**Product**

A motor-driven ball screw linear stage with 100 mm of stroke, for use as a feed unit or as one axis of a small router.

**Who needs it, and why**
- Small workshops that run light machines and pay for their own repairs.
- A stopped axis costs them a day's work. Worn parts should come from ordinary suppliers and be changed with hand tools.

**Performance**
- Carry 30 kg lying. Lift 10 kg upright; the host machine supplies the brake or counterweight.
- Push 290 N while moving at 50 mm/s, and 590 N at standstill.
- Move 0.03 mm or less per full motor step.
- Gain no end play in the screw's support when the stage warms by 15 K.

**Size and mass**
- At most 290 mm long, 65 mm wide and 80 mm high, motor included.
- At most 1.7 kg.

**What it must fit**
- A NEMA 17 stepper, run by a 24 V chopper driver set to 1.7 A a phase at most.
- Load plates with four M4 screws on a 30 mm square. A plate may overhang the carriage by 35 mm at each end, over the full stroke.
- A machine bed, held from below by nuts for 6 mm slots of the 20 series, in two rows 20 mm apart.
- The owner's limit switches, on M3 square nuts, adjustable along both sides.
- Owners' adapters at the motor end, on four M4 holes on the NEMA 23 square (47.14 mm).

**Environment**
- Indoors and dry, with light dust. The host machine guards against chips and coolant.

**Volume, cost and maker**
- 1,200 a year.
- A middle-priced product: cost matters, but not ahead of repair.
- The maker is a small machining shop. It has no grinding, and one fitter assembles the stages without filing or scraping parts to fit.

**Design reasoning**

Here x runs along the screw from the far end toward the motor, and z is height above the bed.

**What the loads come to**

Thirty kilograms lying is 30 × 9.81 = 294 N on the guide. Ten kilograms upright is 98 N along the screw. The hardest case for the frame is the 590 N push at standstill, which can act either way.

**1. The motor stands in line with the screw**

A motor folded back beside the 42 mm carriage makes the stage at least 84 mm wide, against 65 allowed. Above the carriage, whose top is at 56.5 mm, it reaches 98.5 mm against 80. In line, the stage is 263 mm long and fits. A direct drive also has no belt to replace.

**2. Five millimetres of lead, and a 47 mm long motor**

- A 0.52 N m motor on a 5 mm lead at 90% efficiency gives 2π × 0.52 × 0.9 / 0.005 = 588 N.
- Half that torque, running, gives 294 N. 50 mm/s needs 600 rpm.
- A 10 mm lead halves both forces and makes a full step 0.05 mm. With 5 mm it is 5 / 200 = 0.025 mm.
- A 0.40 N m motor would stop at about 450 N.

The screw is a rolled 16 mm one, bought with machined ends because we can't grind. Its groove root is 13.2 mm, so the 12.5 mm bearing shoulders turn clean of the groove.

**3. One rail, sunk in a channel**

Two 8 mm round shafts held only at their ends would sag about 0.07 mm under 300 N at mid-span, even with clamped ends. A size 12 profile rail is supported along its whole length. Its one long block has a static rating above 4,000 N, over 13 times the payload. Two such blocks would add 32 mm to this layout and take it to 295 mm, over the limit.

The base is a 42 × 23.5 mm channel with the rail on its floor, at z = 12. A 20 mm profile with the rail on top would lift the load, and the lever of every cutting force, by 8 mm. In the channel, the side walls add stiffness beside the guide block instead of under it.

**4. The screw is held at both ends, one bearing for each direction**

Two 10 × 22 × 6 mm angular contact bearings sit face to face, one in the far plate and one in the support. A lip backs each outer ring, so no locknut is needed. Both inner rings slide on journals ground to g5 by the screw's supplier, because a pressed ring couldn't be changed by hand. Whether they then creep on the screw is to be tested. A shim behind the far bearing, 0.05 to 0.1 mm thicker than the gauged room, gives an estimated 100 to 330 N of preload. At a stall a bearing sees at most 590 + 330 = 920 N. I allow 950 N, against about 1,400 N permitted.

Warming by 15 K makes the aluminium base outgrow the steel screw by 12 × 10⁻⁶ × 165 × 15 = 0.03 mm. That is less than the thinnest shim excess.

The support's foot runs toward the motor, the way its bearing and the carriage's stop both push. Two dowels take that push. The far plate is the more flexible end. At its screw counterbores the stress is 920 × 31 / 255 = 112 N/mm², under the yield of 6061-T6, about 240 N/mm². Fatigue at the counterbores' corners isn't in that sum and has still to be worked out.

**5. The nut is set to the screw**

The bearing seats fix the screw's line, and the rail fixes the carriage's. A close bore for the nut would force the two together. Near the far stop the screw's stiffness is 3EIL / (ab)² = 6,900 N/mm, so an offset of 0.05 mm would load the nut with about 350 N.

The nut therefore floats 0.2 mm all round in a 28.4 mm bore. Once the screw has centred it, a steel keeper clamps it against the bore's floor. Two M3 screws at 0.6 N m give about 2 kN.

**6. A rigid coupling, and a motor plate that follows it**

A jaw coupling tolerates misalignment, but it has an insert that wears and winds up. I use a rigid clamp coupling and let the motor plate float 0.2 mm round its dowels until the coupling has centred the motor. The plate's two M4 screws then hold it by friction: 2 × 3,000 × 0.15 = 900 N. Any offset that remains bends the motor's shaft. That stays open until the offset which the shaft can bear is worked out.

**7. Travel, load plates and switches**

- Far plate and support are the hard stops. They stand 159 mm apart and the carriage is 58.5 mm long, which leaves 100.5 mm.
- The carriage's top stands 1 mm above both, so a load plate passes over them. At the motor end it has 43 mm before it meets the motor plate.
- The base has two slots underneath for the bed's nuts and one in each side for switches.
- The spare M4 square sets the motor plate's 55 mm width.
- No cable moves. The four-wire lead unplugs at the motor, whose socket points down.

**Making**
- **Base:** 6063-T6 extrusion. At 1,200 × 0.202 m, about 240 m a year pays for a die and saves milling seven T-slots. Only seats, ends and holes are machined.
- **Far plate, support, motor plate, carriage:** 6061-T6, milled, tumbled and black anodised with fits masked. No casting tools are needed, and each locating bore is cut in the same set-up as, or directly from, the faces or holes that place it.
- **Coupling:** 6061-T6, turned with both bores in one chucking.
- **Keeper:** 4 mm S355, laser cut, with its screw holes drilled.
- **Strips:** 5 × 3 mm steel, sawn, drilled and tapped. They are the nuts for rail and support, so a stripped thread costs a strip and not a base.
- **Bought:** screw and nut, rail and block, bearings, shim, motor, lead, dowels, screws and grease nipple.

**Assembly**
1. Press six dowels into the base. Slide in the rail's strip, push the rail against its rear shoulder and tighten it.
2. Slide in the foot strips and fit the support.
3. On the bench, screw the carriage to its block. Enter the screw and nut, then fit the key screw, nipple, loose keeper and both bearings.
4. Run this group onto the rail from the far end. Gauge and fit the shim, then the far plate.
5. Run to both stops and back to mid-stroke, and tighten the keeper with a long ball-end driver.
6. Fit the coupling. Offer up the motor on its plate, tighten the coupling, then the plate.

For repair, motor, coupling and far plate come off, and carriage and screw slide out together. Rail and support stay put. Both bearings slide off the screw by hand. A stock screw has plain ends, so a drawing of the machined ones goes out with each stage, and an ordinary ball screw supplier can deliver a new screw ready to fit. After a new screw or bearing the shim is gauged again, as in step 4.

**Check against the brief**

| Target | Verdict |
|---|---|
| 100 mm stroke | Met: 100.5 mm between stops |
| 30 kg lying | Met for a centred load; the permitted overhang has still to be calculated |
| 10 kg upright | To be tested with the running force: needs 98 N of a calculated 294 N |
| 590 N at standstill | Missed on paper: 588 N calculated, just short of the target; still to be tested |
| 290 N at 50 mm/s | To be tested: depends on the motor keeping half its torque at 600 rpm |
| 0.03 mm per step | Met: 0.025 mm |
| 290 × 65 × 80 mm | Met: 263 × 55 × 68.5 mm |
| 1.7 kg | About 1.5 kg estimated; to be weighed |
| No end play at +15 K | Met at rest: 0.03 mm of growth against at least 0.05 mm of shim |
| 35 mm plate overhang | Met: 43 mm |
| Motor, driver, load, bed, switch and adapter fits | Met, but the bed's nuts must be the drop-in kind, as the end plates shut the slots |
| Ordinary spares, hand tools | Met, but a new screw has to be ordered with its ends machined to the drawing |
| One fitter, no filing, 1,200 a year | No part is filed or scraped; the hours aren't shown, so assembly has to be timed |
| Middle price | Not costed: parts and hours must be priced before release |

**Weak spots**
- With one block, an overhanging load reaches the moment limit first. A 590 N push at the load face alone puts 590 × 15.5 mm = 9.1 N m on it. With that included, the permitted overhang must be calculated from the block's moment rating.
- By the lower preload estimate, the far plate and base have a stiffness of only 100 / 0.05 = 2,000 N/mm. A stall toward that end can then shift the screw by (590 − 100) / 2,000 = 0.25 mm. Warming by 15 K adds 0.03 mm, which nearly uses up the 0.3 mm of float that keeps thrust off the motor's bearings. The far plate must become stiffer or the float larger, and the shift is to be tested.
- The nut has no preload, so some backlash remains.
- An upright load falls when power goes off unless the host holds it.
- The screws between carriage and block lie under the nut, which must come out first.
- There is no cover. The nut's wipers, the block's end seals and the bearings' shields are the only protection from dust. Whether they are enough for light dust needs a running test.

**Too little push**

The model that follows doesn't have this change yet, and it holds up the release.
- **Motor:** it must be a longer NEMA 17 with more holding torque at 1.7 A, chosen with the friction of bearings, nut and guide counted in. Its torque curve at 24 V must also give the 290 N at 600 rpm, where the present sum has only 4 N to spare. The limits leave 27 mm and about 0.2 kg for it, but bearings, far plate and the 0.3 mm float have to be worked out again for its harder stall.

design.py (build123d, millimetres) builds the pieces and their assembly, and ends with product, the parts list, where each made piece names the folder of its shop programs. Its other words: bodies: what moves as one, the first standing still; joins: how the copies of a body hold; joints: a tree, each at 0 in the pose drawn; stops: copies that meet at the end of a range; couples: gears, screws, belts and cables; cables: drawn only; order: each copy with the way it comes from, and how far; show: about six seconds of the product at work; beside: lies by the product; in_place: wound, tied or threaded where it sits; carries: the load of its use; yearly: how many are made in a year; spec: the ratings, loads, sizes and flows of such a product; drives: what moves each axis; tools: tool points with their payload; unit: two parts of one bought reducer or screw; tolerances: datums, sizes and fits that matter, by piece. Part 1 of 2:

FILE: design.py
"""Ball screw linear stage: 100 mm stroke, 16 x 5 screw, size 12 guide, NEMA 17 stepper."""
from math import cos, pi, radians, sin

from build123d import *


# ---- Layout: x runs along the screw from the far plate's inner face
WIDTH = 42                      # base, far plate, support and carriage
TOP_Z = 55.5                    # far plate and support
LOAD_Z = TOP_Z + 1              # the carriage's top: a long load plate passes over both
AXIS_Z = 41
STROKE, OVERRUN = 100, 0.5      # the overrun keeps the full stroke at any tolerance
CARRIAGE_L = 58.5
SPAN = STROKE + OVERRUN + CARRIAGE_L        # far plate to support: both are the hard stops
CARRIAGE_X = 102
EDGE = 0.3                      # broken edges and hole mouths
LEAD_IN = 0.5                   # mouths of seats
CORNER_R = 0.5

# ---- Screws (ISO 273 clearance)
M2_5, M2_5_CORE, M2_5_CLEAR, M2_5_SINK = 2.5, 2.05, 2.7, 5
M3, M3_CORE, M3_CLEAR, M3_SINK = 3, 2.5, 3.4, 6
M4, M4_CORE, M4_CLEAR, M4_SINK = 4, 3.3, 4.5, 7.4
M1_6, M2, M5, M6 = 1.6, 2, 5, 6
PITCH = {M1_6: 0.35, M2: 0.4, M2_5: 0.45, M3: 0.5, M4: 0.7, M5: 0.8, M6: 1}
CAP_HEAD = {M2_5: (4.5, 2), M3: (5.5, 2.5), M4: (7, 3)}     # ISO 4762: head diameter, key

# ---- Dowels (ISO 2338, m6): two for each of far plate, support and motor plate
DOWEL_D, DOWEL_L = 3, 8
DOWEL_TIGHT, DOWEL_FREE = DOWEL_D - 0.01, DOWEL_D + 0.02    # reamed: pressed into the base, sliding in what they locate
DOWEL_FLOAT = 0.2                           # all round the dowels in the motor plate: the rigid coupling centres the motor before the plate is screwed tight
FLOAT_ZONE = 0.1                            # position of that plate's dowels and screws, in plate and base
DOWEL_CORE, DOWEL_REAM, DOWEL_DRILL = 2.8, 4.5, 5.2
END_DOWELS = [(-18.2, 4), (18.2, 4)]
FOOT_DOWELS = [(4, -5), (28, 5)]            # they take the thrust and the blows on the stop

# ---- Base extrusion
BASE_L, BASE_H = 202, 23.5
CHANNEL_W, FLOOR_Z = 29, 12                 # the floor as milled, under rail and support
RAW_FLOOR_Z = FLOOR_Z + 1.5                 # as extruded: it stays as the rail's shoulders
SEAT_X, SEAT_R = SPAN - 5, 4.5              # from here on the whole floor is milled, for the support
SHOULDER_PLAY = 0.2                         # rail and guide block lie on their rear shoulders; the front ones stand this far off
SEAT_Y = -SHOULDER_PLAY / 2                 # middle of both seats
SLOT_LIP = 1.5
SIDE_SLOT_Z = 17.3
SIDE_SLOT = (3.8, 1.2, 6.8, 4)              # opening, lip, room's width and height: a DIN 562 M3 nut rolls in edgewise and can't turn
FLOOR_SLOT = (3.4, SLOT_LIP + RAW_FLOOR_Z - FLOOR_Z, 5.4, 3.8)      # room under the lips
UNDER_SLOT = (6.2, SLOT_LIP, 12, 4, 2.5)    # slot 6, type B, of the 20 series, for drop-in nuts, as the plates shut its ends
SLOT_Y = 10
PORT_Y, PORT_Z = 16.5, 10
PORT_THREAD, PORT_DRILL = 12, 14.5
STRIP_W, STRIP_T = 5, 3                     # tapped strips in the floor's slots

# ---- Far plate, support and their bearings: two 7900 angular contact bearings, face to face, one for each way of the thrust
FAR_T, FAR_HOLE = 7.5, 15.5
FAR_BOTTOM = 0.3                # the plate stays clear of the bed that the base is bolted to
PLATE_SINK = 4.4
BEARING_BORE, BEARING_D, BEARING_W = 10, 22, 6
BORE_UNDER = 0.004              # ISO 492: a bearing's bore lies up to 0.008 under its size
SEAT_D = BEARING_D              # H7: the outer rings slide in, up to a lip
SHIM_BORE, SHIM_T = 16, 0.3     # DIN 988, behind the far bearing: its thickness sets the preload
FAR_SEAT = BEARING_W + SHIM_T
SUPPORT_T, SUPPORT_HOLE, SUPPORT_R = 9, 14.5, 2
FOOT_L, FOOT_T, FOOT_W = 23, 10, CHANNEL_W - 0.8
FOOT_SCREWS_X, FOOT_SINK = (13.5, 27.5), 4.5
SHOULDER_Z = BASE_H + 0.4       # the upright clears the base's walls

# ---- Motor plate
PLATE_W, PLATE_T, PLATE_R = 55, 8, 2
PLATE_BOTTOM, PLATE_TOP = 1, AXIS_Z + PLATE_W / 2
POCKET_W, POCKET_DEPTH, POCKET_R = 42.8, 1.5, 3.5   # clears a NEMA 17 face of 42.3: the pilot alone centres the motor
NEMA17, NEMA23 = 31, 47.14      # hole squares
PILOT_D, PILOT_L = 22, 2        # NEMA 17 pilot
MOTOR_SINK, MOTOR_THREAD = 4, 4.5           # an M3 x 6 goes 3.5 into the NEMA 17 thread

# ---- Size 12 miniature guide (MGN12 rail, MGN12H block)
RAIL_X, RAIL_L, RAIL_W, RAIL_H = 1.5, 155, 12, 8
RAIL_PITCH, RAIL_HOLES, RAIL_SINK = 25, 6, 4.5
BLOCK_W, BLOCK_TOP, BLOCK_UNDER = 27, 13, 3         # the block lies under the carriage
BLOCK_L, RETURN_T, SEAL_T = 32.4, 5.5, 1
BLOCK_HOLES, BLOCK_THREAD, BLOCK_EDGE = 20, 3.5, 0.2
GUIDE_BALL, GUIDE_BALLS = 2.38, 26
RACE_Y, RACE_Z, RACE_R, TURN_R = 6.15, 5.6, 1.21, 2
SEAL_SCREWS, SEAL_SCREW_L, SEAL_THREAD = [(-10.5, 10), (10.5, 10)], 8.5, 2.8

# ---- Carriage
CARRIAGE_Z = FLOOR_Z + BLOCK_TOP
CARRIAGE_H = LOAD_Z - CARRIAGE_Z
BORE_Z = AXIS_Z - CARRIAGE_Z
LOAD_HOLES, LOAD_THREAD, LOAD_DRILL = 30, 6, 8.5    # depths
SIDE_HOLES, SIDE_HOLE_DROP = 40, 4.5
ACCESS_D, ACCESS_FLOOR = 6.5, 3             # the screws' heads lie under the nut
RIB_L, RIB_SPAN, RIB_H = 36, 33, 1          # two ribs under the sole; the rear one squares the carriage to the block
RIB_GAP = BLOCK_W + SHOULDER_PLAY
PASSAGE_D = 18
KEEPER_Y, KEEPER_SINK_D = 16.5, 7.4
KEEPER_THREAD, KEEPER_DRILL = 7.5, 9.5

# ---- Keeper: a steel ring with two ears that clamps the nut on the floor of its bore
KEEPER_D, KEEPER_T, KEEPER_RECESS = 27.6, 4, 3.5
EAR_D, EAR_R = 7, 0.3
EAR_GAP = 1                                 # under the ears, so that the screws press on the nut at any tolerance

# ---- Ball screw 1605 with a stock cylindrical nut (ZEM type, 28 g6 x 35); its maker machines the ends
SCREW_D, LEAD = 16, 5
BALL_D, BALL_CIRCLE_R, GROOVE_R = 3.175, 8.25, 1.65
LAND = 1.4
CREST_SEAM = (0.8, 0.1)                     # width and depth of the seam that rolling leaves along the land
GROOVE_X = 2.5                  # where a groove passes under the axis
COLLAR_D, COLLAR_L = 12.5, 0.5
JOURNAL_D = BEARING_BORE - 0.008            # g5: both bearings slide on and off by hand, to be changed and to free the screw from the carriage
DRIVE_D = 8
NUT_D, NUT_L = 28, 35
NUT_FLOAT = 0.2                             # all round the nut in the carriage: the screw centres it before the keeper clamps it
NUT_BORE = 17.2
KEYWAY_L, KEYWAY_W, KEYWAY_DEPTH = 12, 5, 2
GREASE_D, GREASE_Z = 2.5, 5.5               # the nut's grease hole opens into an empty turn of its groove
WIPER_D, WIPER_T, WIPER_PLAY = 21, 3.5, 0.1
WIPER_SCREW_L, WIPER_SPOT = 3, 0.3
CIRCUITS = 4
CIRCUIT_BALLS = 14
DEFLECTOR_L, DEFLECTOR_W, DEFLECTOR_SKEW = 12.5, 5.2, 16
KEY_SCREW_L = 8                             # in the carriage's rear side
KEY_GAP = 2 * NUT_FLOAT                     # its tip stands off the keyway's floor, and leaves the nut its float
NIPPLE_AF, NIPPLE_H, NIPPLE_THREAD = 7, 3.5, 5.5    # DIN 3405 A, beside it

# ---- Clamp coupling
COUPLING_X, COUPLING_D, COUPLING_L = 174, 20, 23
COUPLING_DEEP = 10              # the screw's bore, whose floor stops on the screw's end; the motor's takes the rest
SLIT_W, CROSS_CUT_PAST = 0.8, 1
CLAMP_OFFSET, CLAMP_SEAT, CLAMP_PITCH = 6.2, 3, 12.5
CLAMP_Z = ((COUPLING_L - CLAMP_PITCH) / 2, (COUPLING_L + CLAMP_PITCH) / 2)
COUPLING_TURN = 27

# ---- NEMA 17 stepper; its z runs from the mounting face to the rear
MOTOR_W, CAP_CORNER_D, STACK_CORNER_D = 42, 53.5, 50
CAP_BLEND, STACK_BLEND = 1, 2.5
FRONT_L, STACK_L, REAR_L = 8, 30, 9
STACK_END = FRONT_L + STACK_L
MOTOR_L = STACK_END + REAR_L
SHAFT_D, SHAFT_OUT, SHAFT_FLAT, FLAT_L = 5, 24, 4.5, 15
SEAM_PITCH, SEAM = 1, 0.1                   # every second seam of the 0.5 laminations
MARK_PITCH, MARK = 2, (0.8, 0.5, 0.3)       # a row of notches along the middle of each side: width, length, depth
TIE_L, TIE_SINK = 39, 2.6
REAR_HOLE = 9
HOOD_W, HOOD_OUT = 17, 3.5
MOTOR_BEARING = (SHAFT_D, 16, 5)            # 625
REAR_LIP, WAVE_H = 1, 0.9                   # the wave washer's height as the motor is sold
ROTOR_FLOAT = 0.3                           # the coupling holds the rotor this far off its front shoulder, so that no thrust reaches it
MOTOR_BEARINGS_Z = (ROTOR_FLOAT, ROTOR_FLOAT + MOTOR_L - REAR_LIP - WAVE_H - MOTOR_BEARING[2])
POLES, POLE_TEETH, ROTOR_TEETH = 8, 6, 50
STATOR_BORE, YOKE_AF, SHOE_D, NECK_W = 26, 37.4, 29.2, 4
ROTOR_D, CUP_L, MAGNET_D, MAGNET_T = 25.7, 13, 22, 2
ROTOR_L = 2 * CUP_L + MAGNET_T
SPACER_L = (MOTOR_BEARINGS_Z[1] - MOTOR_BEARINGS_Z[0] - MOTOR_BEARING[2] - ROTOR_L) / 2
ROTOR_Z = MOTOR_BEARINGS_Z[0] + MOTOR_BEARING[2] + SPACER_L
INSULATOR_T, COIL_BUILD, COIL_IN, COIL_OUT = 0.6, 3, 14.7, 18.5
CAP_ROOM = 5
SOCKET_X, SOCKET_Z, SOCKET_SIZE = 19.5, STACK_END + 0.4, (6.5, 13.9, 4.8)   # JST PH, six ways
BOARD_X, BOARD_L, BOARD_T = 14, 8, 1
BOARD_Z = SOCKET_Z + SOCKET_SIZE[2]

# ---- Motor lead, lying in a hank beside the stage
WIRE_D = 1.4
PH_PITCH, XH_PITCH = 2, 2.5
PH_PLUG, XH_PLUG = (6.85, 12.6, 3.4), (7.5, 11, 4)  # length, and width and height of the nose
BAND_AT, BAND_ROOM, BAND_T, BAND_W = (93.5, -55), (10.2, 6.4), 1.3, 5

# ---- Worked out
MOTOR_X = BASE_L + PLATE_T - POCKET_DEPTH
DRIVE_END = COUPLING_X + COUPLING_DEEP
DOWEL_ROOM_D = DOWEL_D + 2 * DOWEL_FLOAT
RAIL_SEAT_W = RAIL_W + SHOULDER_PLAY
NUT_ROOM_D = NUT_D + 2 * NUT_FLOAT
NUT_ROOM_L = KEEPER_RECESS + KEEPER_T + NUT_L
KEEPER_SINK = KEEPER_RECESS + KEEPER_T + EAR_GAP
NUT_FLOOR = CARRIAGE_L / 2 - NUT_ROOM_L     # this and the next two from the carriage's middle
KEY_X, NIPPLE_X = NUT_FLOOR + NUT_L / 2, NUT_FLOOR + GREASE_Z
NUT_X = CARRIAGE_X + NUT_FLOOR
EARS = [(0, -KEEPER_Y), (0, KEEPER_Y)]
NUT_GROOVE_Z = (GROOVE_X - NUT_X) % LEAD
CIRCUIT_PITCH = LEAD + LEAD / CIRCUITS
CIRCUITS_Z = [NUT_L / 2 + CIRCUIT_PITCH * (k - (CIRCUITS - 1) / 2) for k in range(CIRCUITS)]
RAIL_HOLES_X = [RAIL_L / 2 + RAIL_PITCH * (k - (RAIL_HOLES - 1) / 2) for k in range(RAIL_HOLES)]
PORTS = [(-PORT_Y, PORT_Z), (PORT_Y, PORT_Z)]
FOOT_SCREWS = [(x, y) for x in FOOT_SCREWS_X for y in (-SLOT_Y, SLOT_Y)]
FLOOR_DOWELS = [(SPAN + x, y, FLOOR_Z) for x, y in FOOT_DOWELS]
# A strip's holes, from the end that is pushed flush with the base's; it fits either way round.
RAIL_STRIP = [RAIL_X + x for x in RAIL_HOLES_X]
FOOT_STRIP = [BASE_L - SPAN - x for x in reversed(FOOT_SCREWS_X)]
UP = (Align.CENTER, Align.CENTER, Align.MIN)
DOWN = (Align.CENTER, Align.CENTER, Align.MAX)


def square(side):
    """The four corners of a hole square."""
    return [(u * side / 2, v * side / 2) for u, v in ((-1, -1), (1, -1), (1, 1), (-1, 1))]


def facing(x, way, points):
    """Places (y, z) on the face at x that looks along way (+1 or -1)."""
    return [Plane((x, y, z), z_dir=(way, 0, 0)) for y, z in points]


def hole(*steps, mouth=EDGE, point=False):
    """The room of a stepped hole under z = 0: (diameter, depth) from the mouth down, with a drill's point or a flat floor."""
    radius = steps[0][0] / 2
    outline, top = [(0, 0), (radius + mouth, 0)], mouth
    for d, depth in steps:
        outline += [(d / 2, -top), (d / 2, -depth)]
        top = depth
    outline.append((0, -top - point * 0.182 * steps[-1][0]))
    with BuildPart() as room:
        with BuildSketch(Plane.XZ):
            Polygon(*dict.fromkeys(outline), align=None)
        revolve(axis=Axis.Z)
    return room.part


def dowel_hole(d):
    return hole((d, DOWEL_REAM), (DOWEL_CORE, DOWEL_DRILL), point=True)


def t_slot(opening, lip, width, height, flank=0):
    """A T-slot that opens toward +y at the origin; flank bevels the corners of its floor."""
    with BuildSketch() as slot:
        Rectangle(opening, 2 * lip + 1)
        with Locations((0, -lip - height / 2)):
            Rectangle(width, height)
        if flank:
            chamfer(slot.vertices().group_by(Axis.Y)[0], flank)
    return slot.sketch


def ring(outside, inside, length):
    with BuildPart() as part:
        Cylinder(outside / 2, length, align=UP)
        Hole(inside / 2)
    return part.part


# ======== Made pieces

def base_section():
    with BuildSketch() as section:
        Rectangle(WIDTH, BASE_H, align=(Align.CENTER, Align.MIN))
        with Locations((0, RAW_FLOOR_Z)):
            Rectangle(CHANNEL_W, BASE_H, align=(Align.CENTER, Align.MIN), mode=Mode.SUBTRACT)
        fillet(section.vertices().filter_by(lambda v: abs(v.Y - RAW_FLOOR_Z) > 1), CORNER_R)
        with Locations(*[(y, RAW_FLOOR_Z) for y in (-SLOT_Y, 0, SLOT_Y)]):
            add(t_slot(*FLOOR_SLOT), mode=Mode.SUBTRACT)
        with Locations(*[Location((y, 0), 180) for y in (-SLOT_Y, SLOT_Y)]):
            add(t_slot(*UNDER_SLOT), mode=Mode.SUBTRACT)
        with Locations(*[Location((side * WIDTH / 2, SIDE_SLOT_Z), -side * 90) for side in (-1, 1)]):
            add(t_slot(*SIDE_SLOT), mode=Mode.SUBTRACT)
    return section.sketch


def make_base():
    with BuildPart() as base:
        with BuildSketch(Plane.YZ):
            add(base_section())
        extrude(amount=BASE_L)
        with Locations((0, SEAT_Y, FLOOR_Z)):               # seat of the MGN12 rail
            Box(BASE_L, RAIL_SEAT_W, BASE_H, align=(Align.MIN, Align.CENTER, Align.MIN), mode=Mode.SUBTRACT)
        chamfer(base.edges().filter_by(Axis.X).filter_by(lambda e: abs(e.center().Z - RAW_FLOOR_Z) < 0.01 and abs(e.center().Y - SEAT_Y) < RAIL_SEAT_W / 2 + 0.01), EDGE)
        with BuildSketch(Plane.XY.offset(FLOOR_Z)):         # seat of the support
            with Locations((SEAT_X, 0)):
                RectangleRounded(BASE_L, CHANNEL_W, SEAT_R, align=(Align.MIN, Align.CENTER))
        extrude(amount=RAW_FLOOR_Z - FLOOR_Z, mode=Mode.SUBTRACT)
        with Locations(*facing(0, -1, PORTS), *facing(BASE_L, 1, PORTS)):
            add(hole((M4, PORT_THREAD), (M4_CORE, PORT_DRILL), point=True), mode=Mode.SUBTRACT)
        with Locations(*facing(0, -1, END_DOWELS), *facing(BASE_L, 1, END_DOWELS), *FLOOR_DOWELS):
            add(dowel_hole(DOWEL_TIGHT), mode=Mode.SUBTRACT)
    return base.part


def make_strip(holes):
    with BuildPart() as strip:
        Box(holes[0] + holes[-1], STRIP_W, STRIP_T, align=(Align.MIN, Align.CENTER, Align.MAX))
        with Locations(*[(x, 0, 0) for x in holes]):
            add(hole((M3, STRIP_T)), mode=Mode.SUBTRACT)
    return strip.part


def make_rail_strip():
    return make_strip(RAIL_STRIP)


def make_foot_strip():
    return make_strip(FOOT_STRIP)


def make_far_plate():
    with BuildPart() as plate:
        with BuildSketch(Plane.YZ):
            with Locations((0, FAR_BOTTOM)):
                RectangleRounded(WIDTH, TOP_Z - FAR_BOTTOM, CORNER_R, align=(Align.CENTER, Align.MIN))
        extrude(amount=-FAR_T)
        chamfer(plate.faces().filter_by(Axis.X).edges(), EDGE)
        with Locations(*facing(0, 1, [(0, AXIS_Z)])):       # seat of a 7900 bearing and its shim
            add(hole((SEAT_D, FAR_SEAT), (FAR_HOLE, FAR_T), mouth=LEAD_IN), mode=Mode.SUBTRACT)
        chamfer(plate.faces().sort_by(Axis.X)[0].inner_wires()[0].edges(), EDGE)
        with Locations(*facing(-FAR_T, -1, PORTS)):
            CounterBoreHole(M4_CLEAR / 2, M4_SINK / 2, PLATE_SINK)
        with Locations(*facing(0, 1, END_DOWELS)):
            add(dowel_hole(DOWEL_FREE), mode=Mode.SUBTRACT)
    return plate.part


def make_support():
    with BuildPart() as support:
        with BuildSketch(Plane.YZ) as upright:
            with Locations((0, SHOULDER_Z)):
                Rectangle(WIDTH, TOP_Z - SHOULDER_Z, align=(Align.CENTER, Align.MIN))
            fillet(upright.vertices().group_by(Axis.Y)[-1], SUPPORT_R)
            with Locations((0, FLOOR_Z)):
                Rectangle(FOOT_W, SHOULDER_Z - FLOOR_Z, align=(Align.CENTER, Align.MIN))
        extrude(amount=SUPPORT_T)
        with Locations((SUPPORT_T, 0, FLOOR_Z)):
            Box(FOOT_L, FOOT_W, FOOT_T, align=(Align.MIN, Align.CENTER, Align.MIN))
        chamfer(support.faces().sort_by(Axis.Z)[0].edges().filter_by(Axis.X), LEAD_IN)
        with Locations(*facing(0, -1, [(0, AXIS_Z)])):      # seat of a 7900 bearing
            add(hole((SEAT_D, BEARING_W), (SUPPORT_HOLE, SUPPORT_T), mouth=LEAD_IN), mode=Mode.SUBTRACT)
        with Locations(*[(x, y, FLOOR_Z + FOOT_T) for x, y in FOOT_SCREWS]):
            CounterBoreHole(M3_CLEAR / 2, M3_SINK / 2, FOOT_SINK)
        with Locations(*[Plane((x, y, FLOOR_Z), z_dir=(0, 0, -1)) for x, y in FOOT_DOWELS]):
            add(dowel_hole(DOWEL_FREE), mode=Mode.SUBTRACT)
    return support.part


def make_motor_plate():
    with BuildPart() as plate:
        with BuildSketch(Plane.YZ):
            with Locations((0, PLATE_BOTTOM)):
                RectangleRounded(PLATE_W, PLATE_TOP - PLATE_BOTTOM, PLATE_R, align=(Align.CENTER, Align.MIN))
        extrude(amount=PLATE_T)
        chamfer(plate.faces().filter_by(Axis.X).edges(), EDGE)
        with BuildSketch(Plane.YZ.offset(PLATE_T)):         # the motor stands in this pocket
            with Locations((0, AXIS_Z)):
                RectangleRounded(POCKET_W, POCKET_W, POCKET_R)
        extrude(amount=-POCKET_DEPTH, mode=Mode.SUBTRACT)
        chamfer(plate.faces().sort_by(Axis.X)[-1].inner_wires()[0].edges(), EDGE)
        with Locations(*facing(PLATE_T - POCKET_DEPTH, 1, [(0, AXIS_Z)])):      # NEMA 17 pilot, H7
            add(hole((PILOT_D, PLATE_T), mouth=LEAD_IN), mode=Mode.SUBTRACT)
        with Locations(*facing(0, -1, [(y, AXIS_Z + z) for y, z in square(NEMA17)])):
            CounterBoreHole(M3_CLEAR / 2, M3_SINK / 2, MOTOR_SINK)
        with Locations(*facing(PLATE_T, 1, [(y, AXIS_Z + z) for y, z in square(NEMA23)])):      # spare M4 on the NEMA 23 square
            add(hole((M4, PLATE_T)), mode=Mode.SUBTRACT)
        with Locations(*facing(PLATE_T, 1, PORTS)):
            CounterBoreHole(M4_CLEAR / 2, M4_SINK / 2, PLATE_SINK)
        with Locations(*facing(0, -1, END_DOWELS)):
            add(hole((DOWEL_ROOM_D, DOWEL_DRILL), point=True), mode=Mode.SUBTRACT)
    return plate.part


def make_carriage():
    with BuildPart() as carriage:
        with BuildSketch():
            RectangleRounded(CARRIAGE_L, WIDTH, CORNER_R)
        extrude(amount=CARRIAGE_H)
        chamfer(carriage.faces().filter_by(Axis.Z).edges(), EDGE)
        with BuildSketch():                                 # the MGN12H block lies between these ribs
            Rectangle(RIB_L, RIB_SPAN)
            with Locations((0, SEAT_Y)):
                Rectangle(RIB_L, RIB_GAP, mode=Mode.SUBTRACT)
        extrude(amount=-RIB_H)
        chamfer(carriage.edges().group_by(Axis.Z)[0].filter_by(Axis.X).sort_by(Axis.Y)[1:3], EDGE)
        with Locations(*facing(CARRIAGE_L / 2, 1, [(0, BORE_Z)])):      # room of the cylindrical 1605 nut, which seats on its floor
            add(hole((NUT_ROOM_D, NUT_ROOM_L), (PASSAGE_D, CARRIAGE_L)), mode=Mode.SUBTRACT)
        for x, d in ((KEY_X, M5), (NIPPLE_X, M6)):          # key screw and grease nipple
            with Locations(Plane((x, WIDTH / 2, BORE_Z), z_dir=(0, 1, 0))):
                add(hole((d, (WIDTH - NUT_ROOM_D) / 2 + 0.5)), mode=Mode.SUBTRACT)
        with Locations(*facing(CARRIAGE_L / 2, 1, [(-KEEPER_Y, BORE_Z), (KEEPER_Y, BORE_Z)])):  # the keeper's ears lie in these
            add(hole((KEEPER_SINK_D, KEEPER_SINK), (M3, KEEPER_SINK + KEEPER_THREAD), (M3_CORE, KEEPER_SINK + KEEPER_DRILL), mouth=0, point=True), mode=Mode.SUBTRACT)
        with Locations(*[(x, y, CARRIAGE_H) for x, y in square(BLOCK_HOLES)]):      # MGN12H hole square
            add(hole((ACCESS_D, CARRIAGE_H - ACCESS_FLOOR), (M3_CLEAR, CARRIAGE_H)), mode=Mode.SUBTRACT)
        tapped = hole((M4, LOAD_THREAD), (M4_CORE, LOAD_DRILL), point=True)
        with Locations(*[(x, y, CARRIAGE_H) for x, y in square(LOAD_HOLES)]):
            add(tapped, mode=Mode.SUBTRACT)
        for side in (-1, 1):
            with Locations(*[Plane((x, side * WIDTH / 2, CARRIAGE_H - SIDE_HOLE_DROP), z_dir=(0, side, 0)) for x in (-SIDE_HOLES / 2, SIDE_HOLES / 2)]):
                add(tapped, mode=Mode.SUBTRACT)
    return carriage.part


def make_keeper():
    with BuildPart() as keeper:
        with BuildSketch() as outline:
            Circle(KEEPER_D / 2)
            with Locations(*EARS):
                Circle(EAR_D / 2)
            fillet(outline.vertices().filter_by(lambda v: KEEPER_D / 4 < abs(v.Y) < KEEPER_D / 2), EAR_R)
            Circle(PASSAGE_D / 2, mode=Mode.SUBTRACT)
            with Locations(*EARS):
                Circle(M3_CLEAR / 2, mode=Mode.SUBTRACT)
        extrude(amount=KEEPER_T)
    return keeper.part


def make_coupling():
    with BuildPart() as coupling:
        Cylinder(COUPLING_D / 2, COUPLING_L, align=UP)
        chamfer(coupling.edges().filter_by(GeomType.CIRCLE), EDGE)
        with Locations(Plane((0, 0, 0), z_dir=(0, 0, -1))):
            add(hole((DRIVE_D, COUPLING_DEEP), mouth=LEAD_IN), mode=Mode.SUBTRACT)
        with Locations((0, 0, COUPLING_L)):                 # NEMA 17 shaft
            add(hole((SHAFT_D, COUPLING_L), mouth=LEAD_IN), mode=Mode.SUBTRACT)
        with Locations(*[Plane((CLAMP_OFFSET, COUPLING_D / 2, z), z_dir=(0, 1, 0)) for z in CLAMP_Z]):
            add(hole((M2_5_SINK, COUPLING_D / 2 - CLAMP_SEAT), (M2_5_CLEAR, COUPLING_D / 2), (M2_5, COUPLING_D), mouth=0), mode=Mode.SUBTRACT)
        Box(COUPLING_D, SLIT_W, COUPLING_L, align=(Align.MIN, Align.CENTER, Align.MIN), mode=Mode.SUBTRACT)
        with Locations((0, -CROSS_CUT_PAST, COUPLING_L / 2)):       # lets each half clamp by itself
            Box(2 * COUPLING_D, COUPLING_D, SLIT_W, align=(Align.CENTER, Align.MIN, Align.CENTER), mode=Mode.SUBTRACT)
    return coupling.part


# ======== Ball screw unit

def groove_turn(section):
    """One turn of a right-hand groove from its section in the XZ plane."""
    with BuildPart() as turn:
        with BuildLine() as path:
            Helix(LEAD, LEAD, BALL_CIRCLE_R)
        sweep(Plane.XZ * section, path.line, is_frenet=True)
    return turn.part


def make_ball_screw():
    flank_r, flank_z = BALL_CIRCLE_R - GROOVE_R * cos(radians(60)), GROOVE_R * sin(radians(60))
    past_r, past_z = SCREW_D - flank_r, LEAD - LAND - flank_z
    with BuildSketch() as groove:
        with BuildLine():
            ThreePointArc((flank_r, -flank_z), (BALL_CIRCLE_R - GROOVE_R, 0), (flank_r, flank_z))
            Polyline((flank_r, flank_z), (past_r, past_z), (past_r, -past_z), (flank_r, -flank_z))
        make_face()
    seam_w, seam_depth = CREST_SEAM
    with BuildSketch() as seam:
        with Locations((SCREW_D / 2, LEAD / 2)):
            Polygon((-seam_depth, 0), (seam_depth, -seam_w), (seam_depth, seam_w), align=None)
    with BuildPart() as screw:
        with Locations((0, 0, COLLAR_L)):
            Cylinder(SCREW_D / 2, SPAN - 2 * COLLAR_L, rotation=(0, 0, 90), align=UP)
        with Locations(*[(0, 0, GROOVE_X + LEAD * k) for k in range(-1, int(SPAN // LEAD) + 1)]):
            add(groove_turn(groove.sketch), mode=Mode.SUBTRACT)
            add(groove_turn(seam.sketch), mode=Mode.SUBTRACT)
        Cylinder(COLLAR_D / 2, SPAN, align=UP)              # shoulders for the inner rings
        with Locations((0, 0, -BEARING_W)):                 # journals for two 7900 bearings
            Cylinder(JOURNAL_D / 2, SPAN + 2 * BEARING_W, align=UP)
        Cylinder(DRIVE_D / 2 - 0.005, DRIVE_END, align=UP)
        ends = screw.faces().filter_by(Axis.Z).sort_by(Axis.Z)
        chamfer([face.outer_wire().edge() for face in (ends[0], ends[-2], ends[-1])], LEAD_IN)
    return screw.part


def circuit_ball(k):
    """Ball k of a circuit, from the middle of its deflector, which lifts three of them back over the land."""
    step = (k + CIRCUIT_BALLS // 2) % CIRCUIT_BALLS - CIRCUIT_BALLS // 2
    angle = 2 * pi * step / CIRCUIT_BALLS
    lift, across = {0: (1.45, 0), 1: (1.2, 0.3)}.get(abs(step), (0, 0.5))
    r = BALL_CIRCLE_R + lift
    return Vector(r * cos(angle), r * sin(angle), LEAD * (step / CIRCUIT_BALLS - across * (1 if step > 0 else -1)))


def groove_angle(z):
    """Where the groove stands at that height of the nut."""
    return (z - NUT_GROOVE_Z) / LEAD * 360


def deflector_places():
    return [Location((0, 0, z), groove_angle(z + LEAD / 2)) for z in CIRCUITS_Z]


def wiper_places():
    return [Location((0, 0, z), groove_angle(z)) for z in (0, NUT_L - WIPER_T)]


def on_wiper(radius):
    """On the axis of a wiper's set screw, looking outward."""
    return Location((radius, 0, WIPER_T / 2), (0, 90, 0))


def deflector_plug(play):
    with BuildPart() as plug:
        with BuildSketch(Plane.YZ.offset(SCREW_D / 4)):
            SlotOverall(DEFLECTOR_L - play, DEFLECTOR_W - play, rotation=-DEFLECTOR_SKEW)
        extrude(amount=NUT_D / 2)
    return plug.part


def make_ball_nut():
    with BuildSketch() as groove:
        with Locations(Location((BALL_CIRCLE_R, 0), 180)):
            Circle(GROOVE_R)
    with BuildPart() as nut:
        Cylinder(NUT_D / 2 - 0.01, NUT_L, align=UP)
        chamfer(nut.edges().filter_by(GeomType.CIRCLE), LEAD_IN)
        Cylinder(NUT_BORE / 2, NUT_L, rotation=(0, 0, 60), align=UP, mode=Mode.SUBTRACT)
        with Locations((0, 0, 0), (0, 0, NUT_L)):
            Cylinder(WIPER_D / 2, 2 * WIPER_T, mode=Mode.SUBTRACT)
        with Locations(*[(0, 0, NUT_GROOVE_Z + LEAD * k) for k in range(-1, NUT_L // LEAD + 1)]):
            add(groove_turn(groove.sketch), mode=Mode.SUBTRACT)
        with Locations(*deflector_places()):
            add(deflector_plug(0), mode=Mode.SUBTRACT)
        with BuildSketch(Plane.XZ.offset(-NUT_D / 2)):      # keyway and grease hole face the rear
            with Locations((0, NUT_L / 2)):
                SlotOverall(KEYWAY_L, KEYWAY_W, rotation=90)
        extrude(amount=KEYWAY_DEPTH, mode=Mode.SUBTRACT)
        with Locations(Plane((0, NUT_D / 2, GREASE_Z), z_dir=(0, 1, 0))):
            Cylinder(GREASE_D / 2, NUT_D / 2, align=DOWN, mode=Mode.SUBTRACT)
        with Locations(*[place * on_wiper(NUT_D / 2) for place in wiper_places()]):
            Cylinder(M2 / 2, NUT_D / 4, align=DOWN, mode=Mode.SUBTRACT)
    return nut.part


def make_deflector():
    with BuildPart() as deflector:
        Cylinder(NUT_D / 2 - 0.3, NUT_L, rotation=(0, 0, 180))
        Hole(NUT_BORE / 2)
        add(deflector_plug(0.04), mode=Mode.INTERSECT)
        with BuildLine() as way:
            Spline(*[circuit_ball(k) for k in range(-3, 4)])
        with BuildSketch(Plane(way.line @ 0, z_dir=way.line % 0)):
            Circle(GROOVE_R + 0.05)
        sweep(path=way.line, mode=Mode.SUBTRACT)
    return deflector.part


def make_wiper():
    """Its lip fills the screw's groove."""
    with BuildSketch() as lip:
        with Locations((BALL_CIRCLE_R, 0)):
            Circle(GROOVE_R - WIPER_PLAY)
    with BuildPart() as wiper:
        Cylinder(WIPER_D / 2, WIPER_T, rotation=(0, 0, 180), align=UP)
        Cylinder(SCREW_D / 2 + WIPER_PLAY, WIPER_T, rotation=(0, 0, 60), align=UP, mode=Mode.SUBTRACT)
        with Locations((0, 0, -LEAD), (0, 0, 0), (0, 0, LEAD)):
            add(groove_turn(lip.sketch))
        split(bisect_by=Plane.XY, keep=Keep.TOP)
        split(bisect_by=Plane.XY.offset(WIPER_T), keep=Keep.BOTTOM)
        with Locations(on_wiper(WIPER_D / 2 - WIPER_SPOT)):
            Cylinder(M2 / 2, WIPER_T, align=UP, mode=Mode.SUBTRACT)
    return wiper.part


def make_ball(d):
    with BuildPart() as ball:
        Sphere(d / 2)
    return ball.part


def ball_row(bore, outside, width, play=0):
    with BuildPart() as row:
        with Locations((0, 0, width / 2)):
            Torus((bore + outside) / 4, 0.13 * (outside - bore) + play)
    return row.part


def make_inner_ring(bore, outside, width):
    with BuildPart() as inner:
        add(ring(bore + 0.32 * (outside - bore), bore - BORE_UNDER, width))
        add(ball_row(bore, outside, width, 0.03), mode=Mode.SUBTRACT)
    return inner.part


def make_outer_ring(bore, outside, width):
    with BuildPart() as outer:
        Cylinder(outside / 2, width, align=UP)
        chamfer(outer.edges().filter_by(GeomType.CIRCLE), EDGE)
        Hole(bore / 2 + 0.185 * (outside - bore))
        add(ball_row(bore, outside, width))
        with Locations((0, 0, 0), (0, 0, width)):
            Cylinder(outside / 2 - 1.3, 0.8, mode=Mode.SUBTRACT)
    return outer.part


def make_shim():
    return ring(BEARING_D - 0.1, SHIM_BORE, SHIM_T)


# ======== Guide

def make_rail():
    with BuildPart() as rail:
        with BuildSketch(Plane.YZ) as section:
            Rectangle(RAIL_W, RAIL_H, align=(Align.CENTER, Align.MIN))
            chamfer(section.vertices(), EDGE)
            with Locations((-RACE_Y, RACE_Z), (RACE_Y, RACE_Z)):
                Circle(RACE_R, mode=Mode.SUBTRACT)
        extrude(amount=RAIL_L)
        with Locations(*[(x, 0, RAIL_H) for x in RAIL_HOLES_X]):
            add(hole((M3_SINK, RAIL_SINK), (3.5, RAIL_H)), mode=Mode.SUBTRACT)
    return rail.part


def saddle(width, top, play, drilled=True):
    """The section that straddles the rail, with the holes of the seal screws."""
    with BuildSketch() as section:
        with Locations((0, BLOCK_UNDER)):
            RectangleRounded(width, top - BLOCK_UNDER, BLOCK_EDGE, align=(Align.CENTER, Align.MIN))
        Rectangle(RAIL_W + 2 * play, 2 * (RAIL_H + play), mode=Mode.SUBTRACT)
        if drilled:
            with Locations(*SEAL_SCREWS):
                Circle(M1_6 / 2 + 0.1, mode=Mode.SUBTRACT)
    return section.sketch


def make_guide_block():
    with BuildPart() as block:
        with BuildSketch(Plane.YZ):
            add(saddle(BLOCK_W, BLOCK_TOP, 0.3, drilled=False))
            with Locations((0, BLOCK_TOP)):
                Rectangle(RAIL_W + 1, 0.8, mode=Mode.SUBTRACT)
            with Locations(*[(side * y, RACE_Z) for side in (-1, 1) for y in (RACE_Y, RACE_Y + 2 * TURN_R)]):
                Circle(RACE_R, mode=Mode.SUBTRACT)
        extrude(amount=BLOCK_L / 2, both=True)
        with Locations(*[(x, y, BLOCK_TOP) for x, y in square(BLOCK_HOLES)]):
            Hole(M3 / 2, BLOCK_THREAD + PITCH[M3])
        for way in (-1, 1):
            with Locations(*facing(way * BLOCK_L / 2, way, SEAL_SCREWS)):
                Hole(M1_6 / 2, SEAL_THREAD)
    return block.part


def make_return_cap():
    with BuildPart() as cap:
        with BuildSketch(Plane.YZ):
            add(saddle(BLOCK_W - 0.4, BLOCK_TOP - 0.5, 0.3))
        extrude(amount=RETURN_T)
        with Locations(*[(0, side * (RACE_Y + TURN_R), RACE_Z) for side in (-1, 1)]):
            Torus(TURN_R, RACE_R + 0.04, rotation=(0, 0, 180), mode=Mode.SUBTRACT)
    return cap.part


def make_end_seal():
    with BuildPart() as seal:
        with BuildSketch(Plane.YZ):
            add(saddle(BLOCK_W - 1, BLOCK_TOP - 0.8, 0.05))
            with Locations((-RACE_Y, RACE_Z), (RACE_Y, RACE_Z)):
                Circle(RACE_R - 0.05)
        extrude(amount=SEAL_T)
    return seal.part


def make_cross_screw(d, length, head_d, head_h):
    with BuildPart() as screw:
        Cylinder(head_d / 2, head_h, align=UP)
        fillet(screw.edges().sort_by(Axis.Z)[-1], head_h / 2)
        Cylinder(d / 2, length, align=DOWN)
        with Locations(*[Location((0, 0, head_h), angle) for angle in (0, 90)]):
            Box(d, d / 4, 0.6 * head_h, align=DOWN, mode=Mode.SUBTRACT)
    return screw.part


def guide_ball_places():
    with BuildSketch() as circuit:
        SlotCenterToCenter(BLOCK_L, 2 * TURN_R)
    way = circuit.sketch.wire()
    return [Pos(way @ (k / GUIDE_BALLS) + (0, side * (RACE_Y + TURN_R), RACE_Z)) for side in (-1, 1) for k in range(GUIDE_BALLS)]


# ======== Stepper motor

def motor_outline(corner_d, blend, inset=0):
    with BuildSketch() as outline:
        Rectangle(MOTOR_W - 2 * inset, MOTOR_W - 2 * inset)
        Circle(corner_d / 2 - inset, mode=Mode.INTERSECT)
        fillet(outline.vertices(), blend)
    return outline.sketch


def octagon(across):
    with BuildSketch() as outline:
        RegularPolygon(across / 2, POLES, major_radius=False, rotation=180 / POLES)
    return outline.sketch


def pole_shoes(bore):
    with BuildSketch() as shoes:
        Circle(SHOE_D / 2)
        Circle(bore / 2, mode=Mode.SUBTRACT)
        with PolarLocations(STATOR_BORE / 2, POLES, 180 / POLES):
            Rectangle(6, 1.3, mode=Mode.SUBTRACT)
    return shoes.sketch


def pole_necks():
    with BuildSketch() as necks:
        with PolarLocations(SHOE_D / 2 - 0.5, POLES):
            Rectangle((YOKE_AF - SHOE_D) / 2 + 0.8, NECK_W, align=(Align.MIN, Align.CENTER))
    return necks.sketch


def coil_room():
    """The hollow of a cap, round its bearing boss."""
    with BuildSketch() as room:
        add(octagon(YOKE_AF + 2 * INSULATOR_T + 0.1))
        Circle(MOTOR_BEARING[1] / 2 + 2, mode=Mode.SUBTRACT)
    return room.sketch


def make_front_cap():
    with BuildPart() as cap:
        extrude(motor_outline(CAP_CORNER_D, CAP_BLEND), FRONT_L)
        Cylinder(PILOT_D / 2 - 0.015, PILOT_L, align=DOWN)
        chamfer(cap.edges().sort_by(Axis.Z)[0], EDGE)
        extrude(Pos(0, 0, FRONT_L) * coil_room(), -CAP_ROOM, mode=Mode.SUBTRACT)
        Cylinder(MOTOR_BEARING[1] / 2, FRONT_L, align=UP, mode=Mode.SUBTRACT)
        with Locations((0, 0, -PILOT_L)):
            Cylinder(MOTOR_BEARING[1] / 2 - 3, PILOT_L, align=UP, mode=Mode.SUBTRACT)
        with Locations(*square(NEMA17)):
            Hole(M3 / 2)
    return cap.part


def make_stator():
    outlines = motor_outline(STACK_CORNER_D, STACK_BLEND), motor_outline(STACK_CORNER_D, STACK_BLEND, SEAM)
    with BuildPart() as stator:
        loft([Pos(0, 0, k * SEAM_PITCH / 2) * outlines[k % 2] for k in range(2 * STACK_L // SEAM_PITCH + 1)], ruled=True)
        with BuildSketch():
            add(octagon(YOKE_AF))
            add(pole_necks(), mode=Mode.SUBTRACT)
            add(pole_shoes(STATOR_BORE), mode=Mode.SUBTRACT)
            for k in range(POLE_TEETH - 1):
                with PolarLocations(STATOR_BORE / 2, POLES, (k + 1 - POLE_TEETH / 2) * 360 / ROTOR_TEETH):
                    Rectangle(1.4, 0.9)
            with Locations(*square(NEMA17)):
                Circle(M3_CLEAR / 2)
        extrude(amount=STACK_L, mode=Mode.SUBTRACT)
        mark_w, mark_l, mark_depth = MARK
        with Locations(*[(0, 0, MARK_PITCH * (k + 0.5)) for k in range(STACK_L // MARK_PITCH)]), PolarLocations(MOTOR_W / 2, 4):
            Box(2 * mark_depth, mark_w, mark_l, mode=Mode.SUBTRACT)
    return stator.part


def make_rear_cap():
    with BuildPart() as cap:
        with BuildSketch():
            add(motor_outline(CAP_CORNER_D, CAP_BLEND))
            Rectangle(MOTOR_W / 2 + HOOD_OUT, HOOD_W, align=(Align.MIN, Align.CENTER))      # hood of the socket
        extrude(amount=REAR_L)
        chamfer(cap.faces().sort_by(Axis.Z)[-1].edges(), EDGE)
        extrude(coil_room(), CAP_ROOM, mode=Mode.SUBTRACT)
        Cylinder(MOTOR_BEARING[1] / 2, REAR_L - REAR_LIP, align=UP, mode=Mode.SUBTRACT)
        Hole(REAR_HOLE / 2)
        with Locations((BOARD_X - 0.5, 0, 0)):
            Box(MOTOR_W, SOCKET_SIZE[1] + 0.2, BOARD_Z + BOARD_T - STACK_END + 0.6, align=(Align.MIN, Align.CENTER, Align.MIN), mode=Mode.SUBTRACT)
        with Locations(*[(x, y, REAR_L) for x, y in square(NEMA17)]):
            CounterBoreHole(M3_CLEAR / 2, M3_SINK / 2, TIE_SINK)
    return cap.part


def make_insulator():
    with BuildPart() as insulator:
        with BuildSketch():
            add(octagon(YOKE_AF + 2 * INSULATOR_T))
            add(octagon(YOKE_AF), mode=Mode.SUBTRACT)
            add(pole_shoes(SHOE_D - 1.6))
        extrude(amount=INSULATOR_T + COIL_BUILD + 0.2)
        extrude(pole_necks(), INSULATOR_T)
    return insulator.part


def make_coil():
    """Round the pole that points along +x."""
    window = (NECK_W + 0.2, STACK_L + 2 * INSULATOR_T)
    with BuildPart() as coil:
        with BuildSketch(Plane.YZ.offset(COIL_IN)):
            RectangleRounded(window[0] + 2 * COIL_BUILD, window[1] + 2 * COIL_BUILD, COIL_BUILD)
            Rectangle(*window, mode=Mode.SUBTRACT)
        extrude(amount=COIL_OUT - COIL_IN)
    return coil.part


def make_motor_shaft():
    with BuildPart() as shaft:
        with Locations((0, 0, -SHAFT_OUT)):
            Cylinder(SHAFT_D / 2 - 0.005, SHAFT_OUT + MOTOR_L - 0.5, align=UP)
        chamfer(shaft.edges().filter_by(GeomType.CIRCLE), EDGE)
        with Locations((SHAFT_FLAT - SHAFT_D / 2, 0, -SHAFT_OUT)):
            Box(SHAFT_D, SHAFT_D, FLAT_L, align=(Align.MIN, Align.CENTER, Align.MIN), mode=Mode.SUBTRACT)
    return shaft.part


def make_rotor_cup():
    with BuildPart() as cup:
        with BuildSketch():
            Circle(ROTOR_D / 2)
            with PolarLocations(ROTOR_D / 2, ROTOR_TEETH):
                Rectangle(1.6, 0.9, mode=Mode.SUBTRACT)
            Circle(SHAFT_D / 2, mode=Mode.SUBTRACT)
        extrude(amount=CUP_L)
    return cup.part


def make_rotor_magnet():
    return ring(MAGNET_D, SHAFT_D + 2, MAGNET_T)


def make_rotor_spacer():
    return ring(SHAFT_D + 3, SHAFT_D, SPACER_L)


def make_wave_washer():
    return ring(MOTOR_BEARING[1] - 0.2, MOTOR_BEARING[1] - 4, WAVE_H - ROTOR_FLOAT)


def make_motor_board():
    with BuildPart() as board:
        Box(BOARD_L, SOCKET_SIZE[1], BOARD_T, align=(Align.MIN, Align.CENTER, Align.MIN))
    return board.part


def make_motor_socket():
    length, width, height = SOCKET_SIZE
    with BuildPart() as socket:
        Box(length, width, height, align=(Align.MIN, Align.CENTER, Align.MIN))
        with BuildSketch(Plane.YZ.offset(length)):
            with Locations((0, height / 2)):
                Rectangle(width - 1, height - 1.2)
                with GridLocations(PH_PITCH, 0, 6, 1):
                    Circle(0.25, mode=Mode.SUBTRACT)
            Rectangle(4 * PH_PITCH, 2)                      # keyway
        extrude(amount=-5, mode=Mode.SUBTRACT)
    return socket.part

# ======== Lead and fasteners

def make_plug(ways, pitch, length, nose_w, nose_h):
    """A keyed crimp housing; the wires leave at x = 0 toward +x."""
    with BuildPart() as plug:
        Box(length, nose_w, nose_h, align=(Align.MAX, Align.CENTER, Align.CENTER))
        chamfer(plug.faces().sort_by(Axis.X)[0].edges(), 0.4)
        Box(1.5, nose_w + 1.2, nose_h + 1, align=(Align.MAX, Align.CENTER, Align.CENTER))
        with Locations(*[(0, side * 1.4 * pitch, nose_h / 2) for side in (-1, 1)]):
            Box(length - 1, 0.8, 1, align=(Align.MAX, Align.CENTER, Align.CENTER))
        for x, size, depth in ((0, WIRE_D + 0.1, -4), (-length, 0.8, length - 4)):
            with BuildSketch(Plane.YZ.offset(x)):
                with GridLocations(pitch, 0, ways, 1):
                    Rectangle(size, size)
            extrude(amount=depth, mode=Mode.SUBTRACT)
    return plug.part


def make_motor_plug():
    return make_plug(6, PH_PITCH, *PH_PLUG)                 # JST PHR-6


def make_driver_plug():
    return make_plug(4, XH_PITCH, *XH_PLUG)                 # JST XHP-4


def make_rubber_band():
    width, height = BAND_ROOM
    with BuildPart() as band:
        with BuildSketch(Plane.YZ):
            RectangleRounded(width + 2 * BAND_T, height + 2 * BAND_T, 1 + 2 * BAND_T)
            RectangleRounded(width, height, 1, mode=Mode.SUBTRACT)
        extrude(amount=BAND_W / 2)
        fillet([e for face in band.faces().filter_by(Axis.X) for e in face.outer_wire().edges()], 0.5)
        mirror(about=Plane.YZ)                              # the second turn
    return band.part


def make_cap_screw(d, length):
    head_d, key = CAP_HEAD[d]
    with BuildPart() as screw:
        Cylinder(head_d / 2, d, align=UP)
        Cylinder(d / 2, length, align=DOWN)
        rims = screw.edges().filter_by(GeomType.CIRCLE).sort_by(Axis.Z)
        chamfer([rims[0], rims[-1]], d / 10)
        with BuildSketch(Plane.XY.offset(d)):
            RegularPolygon(key / 2, 6, major_radius=False)
        extrude(amount=-0.55 * d, mode=Mode.SUBTRACT)
    return screw.part


def make_button_screw(length):
    """ISO 7380, M3."""
    with BuildPart() as screw:
        with BuildSketch(Plane.XZ):
            with BuildLine():
                Polyline((1.3, 1.65), (0, 1.65), (0, -length), (M3 / 2 - EDGE, -length), (M3 / 2, EDGE - length), (M3 / 2, 0), (2.85, 0), (2.85, 0.25))
                RadiusArc((2.85, 0.25), (1.3, 1.65), -3.7)
            make_face()
        revolve(axis=Axis.Z)
        with BuildSketch(Plane.XY.offset(1.65)):
            RegularPolygon(1, 6, major_radius=False)
        extrude(amount=-1.1, mode=Mode.SUBTRACT)
    return screw.part


def make_set_screw(d, length):
    """ISO 4026."""
    with BuildPart() as screw:
        Cylinder(d / 2, length, align=DOWN)
        chamfer(screw.edges().sort_by(Axis.Z)[0], 0.12 * d)
        with BuildSketch():
            RegularPolygon(d / 4, 6, major_radius=False)
        extrude(amount=-0.39 * length, mode=Mode.SUBTRACT)
    return screw.part


def make_dowel():
    with BuildPart() as dowel:
        Cylinder(DOWEL_D / 2, DOWEL_L, align=UP)
        chamfer(dowel.edges().filter_by(GeomType.CIRCLE), EDGE)
    return dowel.part


def make_grease_nipple():
    with BuildPart() as nipple:
        with BuildSketch():
            RegularPolygon(NIPPLE_AF / 2, 6, major_radius=False)
        extrude(amount=NIPPLE_H)
        Cylinder(M6 / 2, NIPPLE_THREAD, align=DOWN)
        chamfer(nipple.edges().sort_by(Axis.Z)[0], LEAD_IN)
        with Locations((0, 0, NIPPLE_H)):
            CounterSinkHole(GREASE_D / 2, NIPPLE_AF / 2 - 0.7, counter_sink_angle=120)
    return nipple.part


# ======== Places

def on_axis(x):
    """A piece's z along the screw, and its x downward."""
    return Location((x, 0, AXIS_Z), (0, 90, 0))


def in_motor(z, turn=0):
    return on_axis(MOTOR_X + z) * Rot(0, 0, turn)


def heads(x, way, points):
    return [plane.location for plane in facing(x, way, points)]


def from_rear(x, y):
    """On a hole in the carriage's rear side, level with the screw."""
    return Location((CARRIAGE_X + x, y, AXIS_Z), (-90, 0, 0))


AT_BLOCK = Pos(CARRIAGE_X, 0, FLOOR_Z)
BLOCK_ENDS = [AT_BLOCK * Rot(0, 0, turn) * Pos(BLOCK_L / 2, 0, 0) for turn in (0, 180)]
AT_COUPLING = on_axis(COUPLING_X) * Rot(0, 0, 180 - COUPLING_TURN)
DOWEL_PLACES = [place * Pos(0, 0, -DOWEL_L / 2) for place in (*[Pos(at) for at in FLOOR_DOWELS], *heads(0, -1, END_DOWELS), *heads(BASE_L, 1, END_DOWELS))]
SUPPORT_SCREWS = [(SPAN + x, y) for x, y in FOOT_SCREWS]
BAND_Z = BAND_T + BAND_ROOM[1] / 2
AT_DRIVER_PLUG = Location((54.5, -74, 2.5), 25)
AT_MOTOR_PLUG = Location((47.5, -49.5, 10.6), 0)

# The middle of the four-wire ribbon, from the driver's plug through three turns to the motor's plug; a number is a pass through the band.
HANK = [(68, -67, 3), (81, -61.5, 3.5), 0, (111, -61.5, 3), (127, -67, 3), (138, -65.5, 3), (143, -56, 3), (142, -46, 3), (135, -40, 3), (122, -39.5, 3), (107, -45.5, 3.5),
        5, (80, -48, 5), (65, -41.5, 6), (52, -41, 6), (45.5, -47, 5.5), (46, -56, 6), (52, -62, 7), (63, -62.5, 7), (80, -59, 5.5),
        1, (110, -59, 4.5), (125, -64, 4.5), (136, -63, 5), (140, -54, 5), (135, -45, 5), (122, -43, 5), (107, -48, 5),
        4, (79, -50.5, 4.5), (65, -45, 4), (54, -44.5, 4), (49, -49, 4), (52, -54.5, 5), (61, -56, 5), (78, -56, 5),
        2, (108, -56.5, 6), (122, -61, 7), (133, -61, 7), (137, -55, 7), (131, -49.5, 7), (112, -51, 6),
        3, (78, -53, 7)]
# Colour, place in the ribbon from the floor up, and way in the driver's and the motor's plug
LEAD_WIRES = [("black", 0, 0, 3), ("#1f9a80", 1, 1, 0), ("#2848c8", 2, 2, 2), ("#f0503c", 3, 3, 5)]


def through(points):
    """A cable's points on the frame, each with its direction."""
    last = len(points) - 1
    return [["frame", list(p), list((points[min(k + 1, last)] - points[max(k - 1, 0)]).normalized())] for k, p in enumerate(points)]


def lead_wire(colour, layer, driver_way, motor_way):
    middle = [Vector(BAND_AT[0], BAND_AT[1] + 1.6 * (p - 2.5), BAND_Z) if isinstance(p, int) else Vector(p) for p in HANK]
    start = [(AT_DRIVER_PLUG * Pos(x, XH_PITCH * (driver_way - 1.5), 0)).position for x in (-3, 2)]
    end = [(AT_MOTOR_PLUG * Pos(x, PH_PITCH * (motor_way - 2.5), 0)).position for x in (5, -3)]
    return {"d": WIRE_D, "finish": f"{colour} plastic", "through": through(start + [p + (0, 0, WIRE_D * (layer - 1.5)) for p in middle] + end)}


def winding_wire(radius, first, last, on_board=None):
    """Enamelled wire behind the coils from one angle to another; on_board names the end (0 or -1) that is soldered to the board."""
    coil_end, count = STACK_END + INSULATOR_T + COIL_BUILD, max(round(abs(last - first) / 15), 2)
    heights = [coil_end + 0.1, *[coil_end + 0.7] * (count - 1), coil_end + 0.1]
    if on_board is not None:
        heights[on_board] = BOARD_Z - 0.1
    points = [(in_motor(z, first + (last - first) * k / count) * Pos(radius, 0, 0)).position for k, z in enumerate(heights)]
    return {"d": 0.35, "finish": "copper", "through": through(points)}


if __name__ == "__main__":
    m2_5x8, m3x6, m3x8, m3x10, m4x12 = (make_cap_screw(*size) for size in ((M2_5, 8), (M3, 6), (M3, 8), (M3, 10), (M4, 12)))
    bearing = (BEARING_BORE, BEARING_D, BEARING_W)
    outer_ring, inner_ring = make_outer_ring(*bearing), make_inner_ring(*bearing)
    motor_outer, motor_inner = make_outer_ring(*MOTOR_BEARING), make_inner_ring(*MOTOR_BEARING)
    dowel, foot_strip, button_screw, wiper_screw = make_dowel(), make_foot_strip(), make_button_screw(6), make_set_screw(M2, WIPER_SCREW_L)
    return_cap, end_seal, seal_screw = make_return_cap(), make_end_seal(), make_cross_screw(M1_6, SEAL_SCREW_L, 3, 1)
    guide_ball, nut_ball, deflector, wiper = make_ball(GUIDE_BALL), make_ball(BALL_D), make_deflector(), make_wiper()
    insulator, coil, rotor_cup, spacer = make_insulator(), make_coil(), make_rotor_cup(), make_rotor_spacer()
    tie_screw = make_cross_screw(M3, TIE_L, 5.5, 2)
    assembly = Compound(children=[
        Location((0, 0, 0)) * make_base(),  # Base-1
        Location((0, 0, 0)) * make_far_plate(),  # Far plate-1
        Location((SPAN, 0, 0)) * make_support(),  # Support-1
        Location((BASE_L, 0, 0)) * make_motor_plate(),  # Motor plate-1
        *[place * m4x12 for place in heads(PLATE_SINK - FAR_T, -1, PORTS) + heads(BASE_L + PLATE_T - PLATE_SINK, 1, PORTS)],  # Plate screw
        *[place * dowel for place in DOWEL_PLACES],  # Dowel
        Location((0, 0, FLOOR_Z - SLOT_LIP)) * make_rail_strip(),  # Rail strip-1
        *[Location((BASE_L, y, FLOOR_Z - SLOT_LIP), 180) * foot_strip for y in (-SLOT_Y, SLOT_Y)],  # Foot strip
        *[Pos(x, y, FLOOR_Z + FOOT_T - FOOT_SINK) * m3x10 for x, y in SUPPORT_SCREWS],  # Support screw
        Location((RAIL_X, 0, FLOOR_Z)) * make_rail(),  # Rail-1
        *[Pos(x, 0, FLOOR_Z + RAIL_H - RAIL_SINK) * m3x8 for x in RAIL_STRIP],  # Rail screw
        AT_BLOCK * make_guide_block(),  # Guide block-1
        *[end * return_cap for end in BLOCK_ENDS],  # Return cap
        *[end * Pos(RETURN_T, 0, 0) * end_seal for end in BLOCK_ENDS],  # End seal
        *[end * Location((RETURN_T + SEAL_T, y, z), (0, 90, 0)) * seal_screw for end in BLOCK_ENDS for y, z in SEAL_SCREWS],  # Seal screw
        *[AT_BLOCK * place * guide_ball for place in guide_ball_places()],  # Guide ball
        Location((CARRIAGE_X, 0, CARRIAGE_Z)) * make_carriage(),  # Carriage-1
        *[Pos(CARRIAGE_X + x, y, CARRIAGE_Z + ACCESS_FLOOR) * button_screw for x, y in square(BLOCK_HOLES)],  # Carriage screw
        on_axis(0) * make_ball_screw(),  # Ball screw-1
        on_axis(NUT_X) * make_ball_nut(),  # Ball nut-1
        *[on_axis(NUT_X) * place * deflector for place in deflector_places()],  # Deflector
        *[on_axis(NUT_X) * place * Pos(circuit_ball(k)) * nut_ball for place in deflector_places() for k in range(CIRCUIT_BALLS)],  # Nut ball
        *[on_axis(NUT_X) * place * wiper for place in wiper_places()],  # Wiper
        *[on_axis(NUT_X) * place * on_wiper(WIPER_D / 2 - WIPER_SPOT + WIPER_SCREW_L) * wiper_screw for place in wiper_places()],  # Wiper screw
        on_axis(NUT_X + NUT_L) * make_keeper(),  # Keeper-1
        *[on_axis(NUT_X + NUT_L + KEEPER_T) * Pos(x, y, 0) * m3x10 for x, y in EARS],  # Keeper screw
        from_rear(KEY_X, NUT_D / 2 - KEYWAY_DEPTH + KEY_GAP + KEY_SCREW_L) * make_set_screw(M5, KEY_SCREW_L),  # Key screw-1
        from_rear(NIPPLE_X, WIDTH / 2) * make_grease_nipple(),  # Grease nipple-1
        on_axis(-FAR_SEAT) * make_shim(),  # Shim-1
        *[on_axis(x) * outer_ring for x in (-BEARING_W, SPAN)],  # Bearing outer ring
        *[on_axis(x) * inner_ring for x in (-BEARING_W, SPAN)],  # Bearing inner ring
        AT_COUPLING * make_coupling(),  # Coupling-1
        *[AT_COUPLING * Location((CLAMP_OFFSET, CLAMP_SEAT, z), (-90, 0, 0)) * m2_5x8 for z in CLAMP_Z],  # Clamp screw
        *[place * m3x6 for place in heads(BASE_L + MOTOR_SINK, -1, [(y, AXIS_Z + z) for y, z in square(NEMA17)])],  # Motor screw
        in_motor(0) * make_front_cap(),  # Motor front cap-1
        in_motor(FRONT_L) * make_stator(),  # Stator-1
        in_motor(STACK_END) * make_rear_cap(),  # Motor rear cap-1
        *[place * insulator for place in (in_motor(FRONT_L) * Rot(180, 0, 0), in_motor(STACK_END))],  # Insulator
        *[in_motor(FRONT_L + STACK_L / 2, k * 360 / POLES) * coil for k in range(POLES)],  # Coil
        *[in_motor(MOTOR_L - TIE_SINK) * Pos(x, y, 0) * tie_screw for x, y in square(NEMA17)],  # Tie screw
        in_motor(ROTOR_FLOAT, 180 - COUPLING_TURN) * make_motor_shaft(),  # Motor shaft-1
        *[in_motor(ROTOR_Z + k * (CUP_L + MAGNET_T), k * 180 / ROTOR_TEETH) * rotor_cup for k in range(2)],  # Rotor cup
        in_motor(ROTOR_Z + CUP_L) * make_rotor_magnet(),  # Rotor magnet-1
        *[in_motor(z) * spacer for z in (ROTOR_Z - SPACER_L, ROTOR_Z + ROTOR_L)],  # Rotor spacer
        *[in_motor(z) * motor_outer for z in MOTOR_BEARINGS_Z],  # Motor bearing outer ring
        *[in_motor(z) * motor_inner for z in MOTOR_BEARINGS_Z],  # Motor bearing inner ring
        in_motor(MOTOR_BEARINGS_Z[1] + MOTOR_BEARING[2]) * make_wave_washer(),  # Wave washer-1
        in_motor(BOARD_Z) * Pos(BOARD_X, 0, 0) * make_motor_board(),  # Motor board-1
        in_motor(SOCKET_Z) * Pos(SOCKET_X, 0, 0) * make_motor_socket(),  # Motor socket-1
        AT_MOTOR_PLUG * make_motor_plug(),  # Motor plug-1
        AT_DRIVER_PLUG * make_driver_plug(),  # Driver plug-1
        Location((*BAND_AT, BAND_Z)) * make_rubber_band(),  # Rubber band-1
    ])


def copies(name, count, first=1):
    return [f"{name}-{k}" for k in range(first, first + count)]
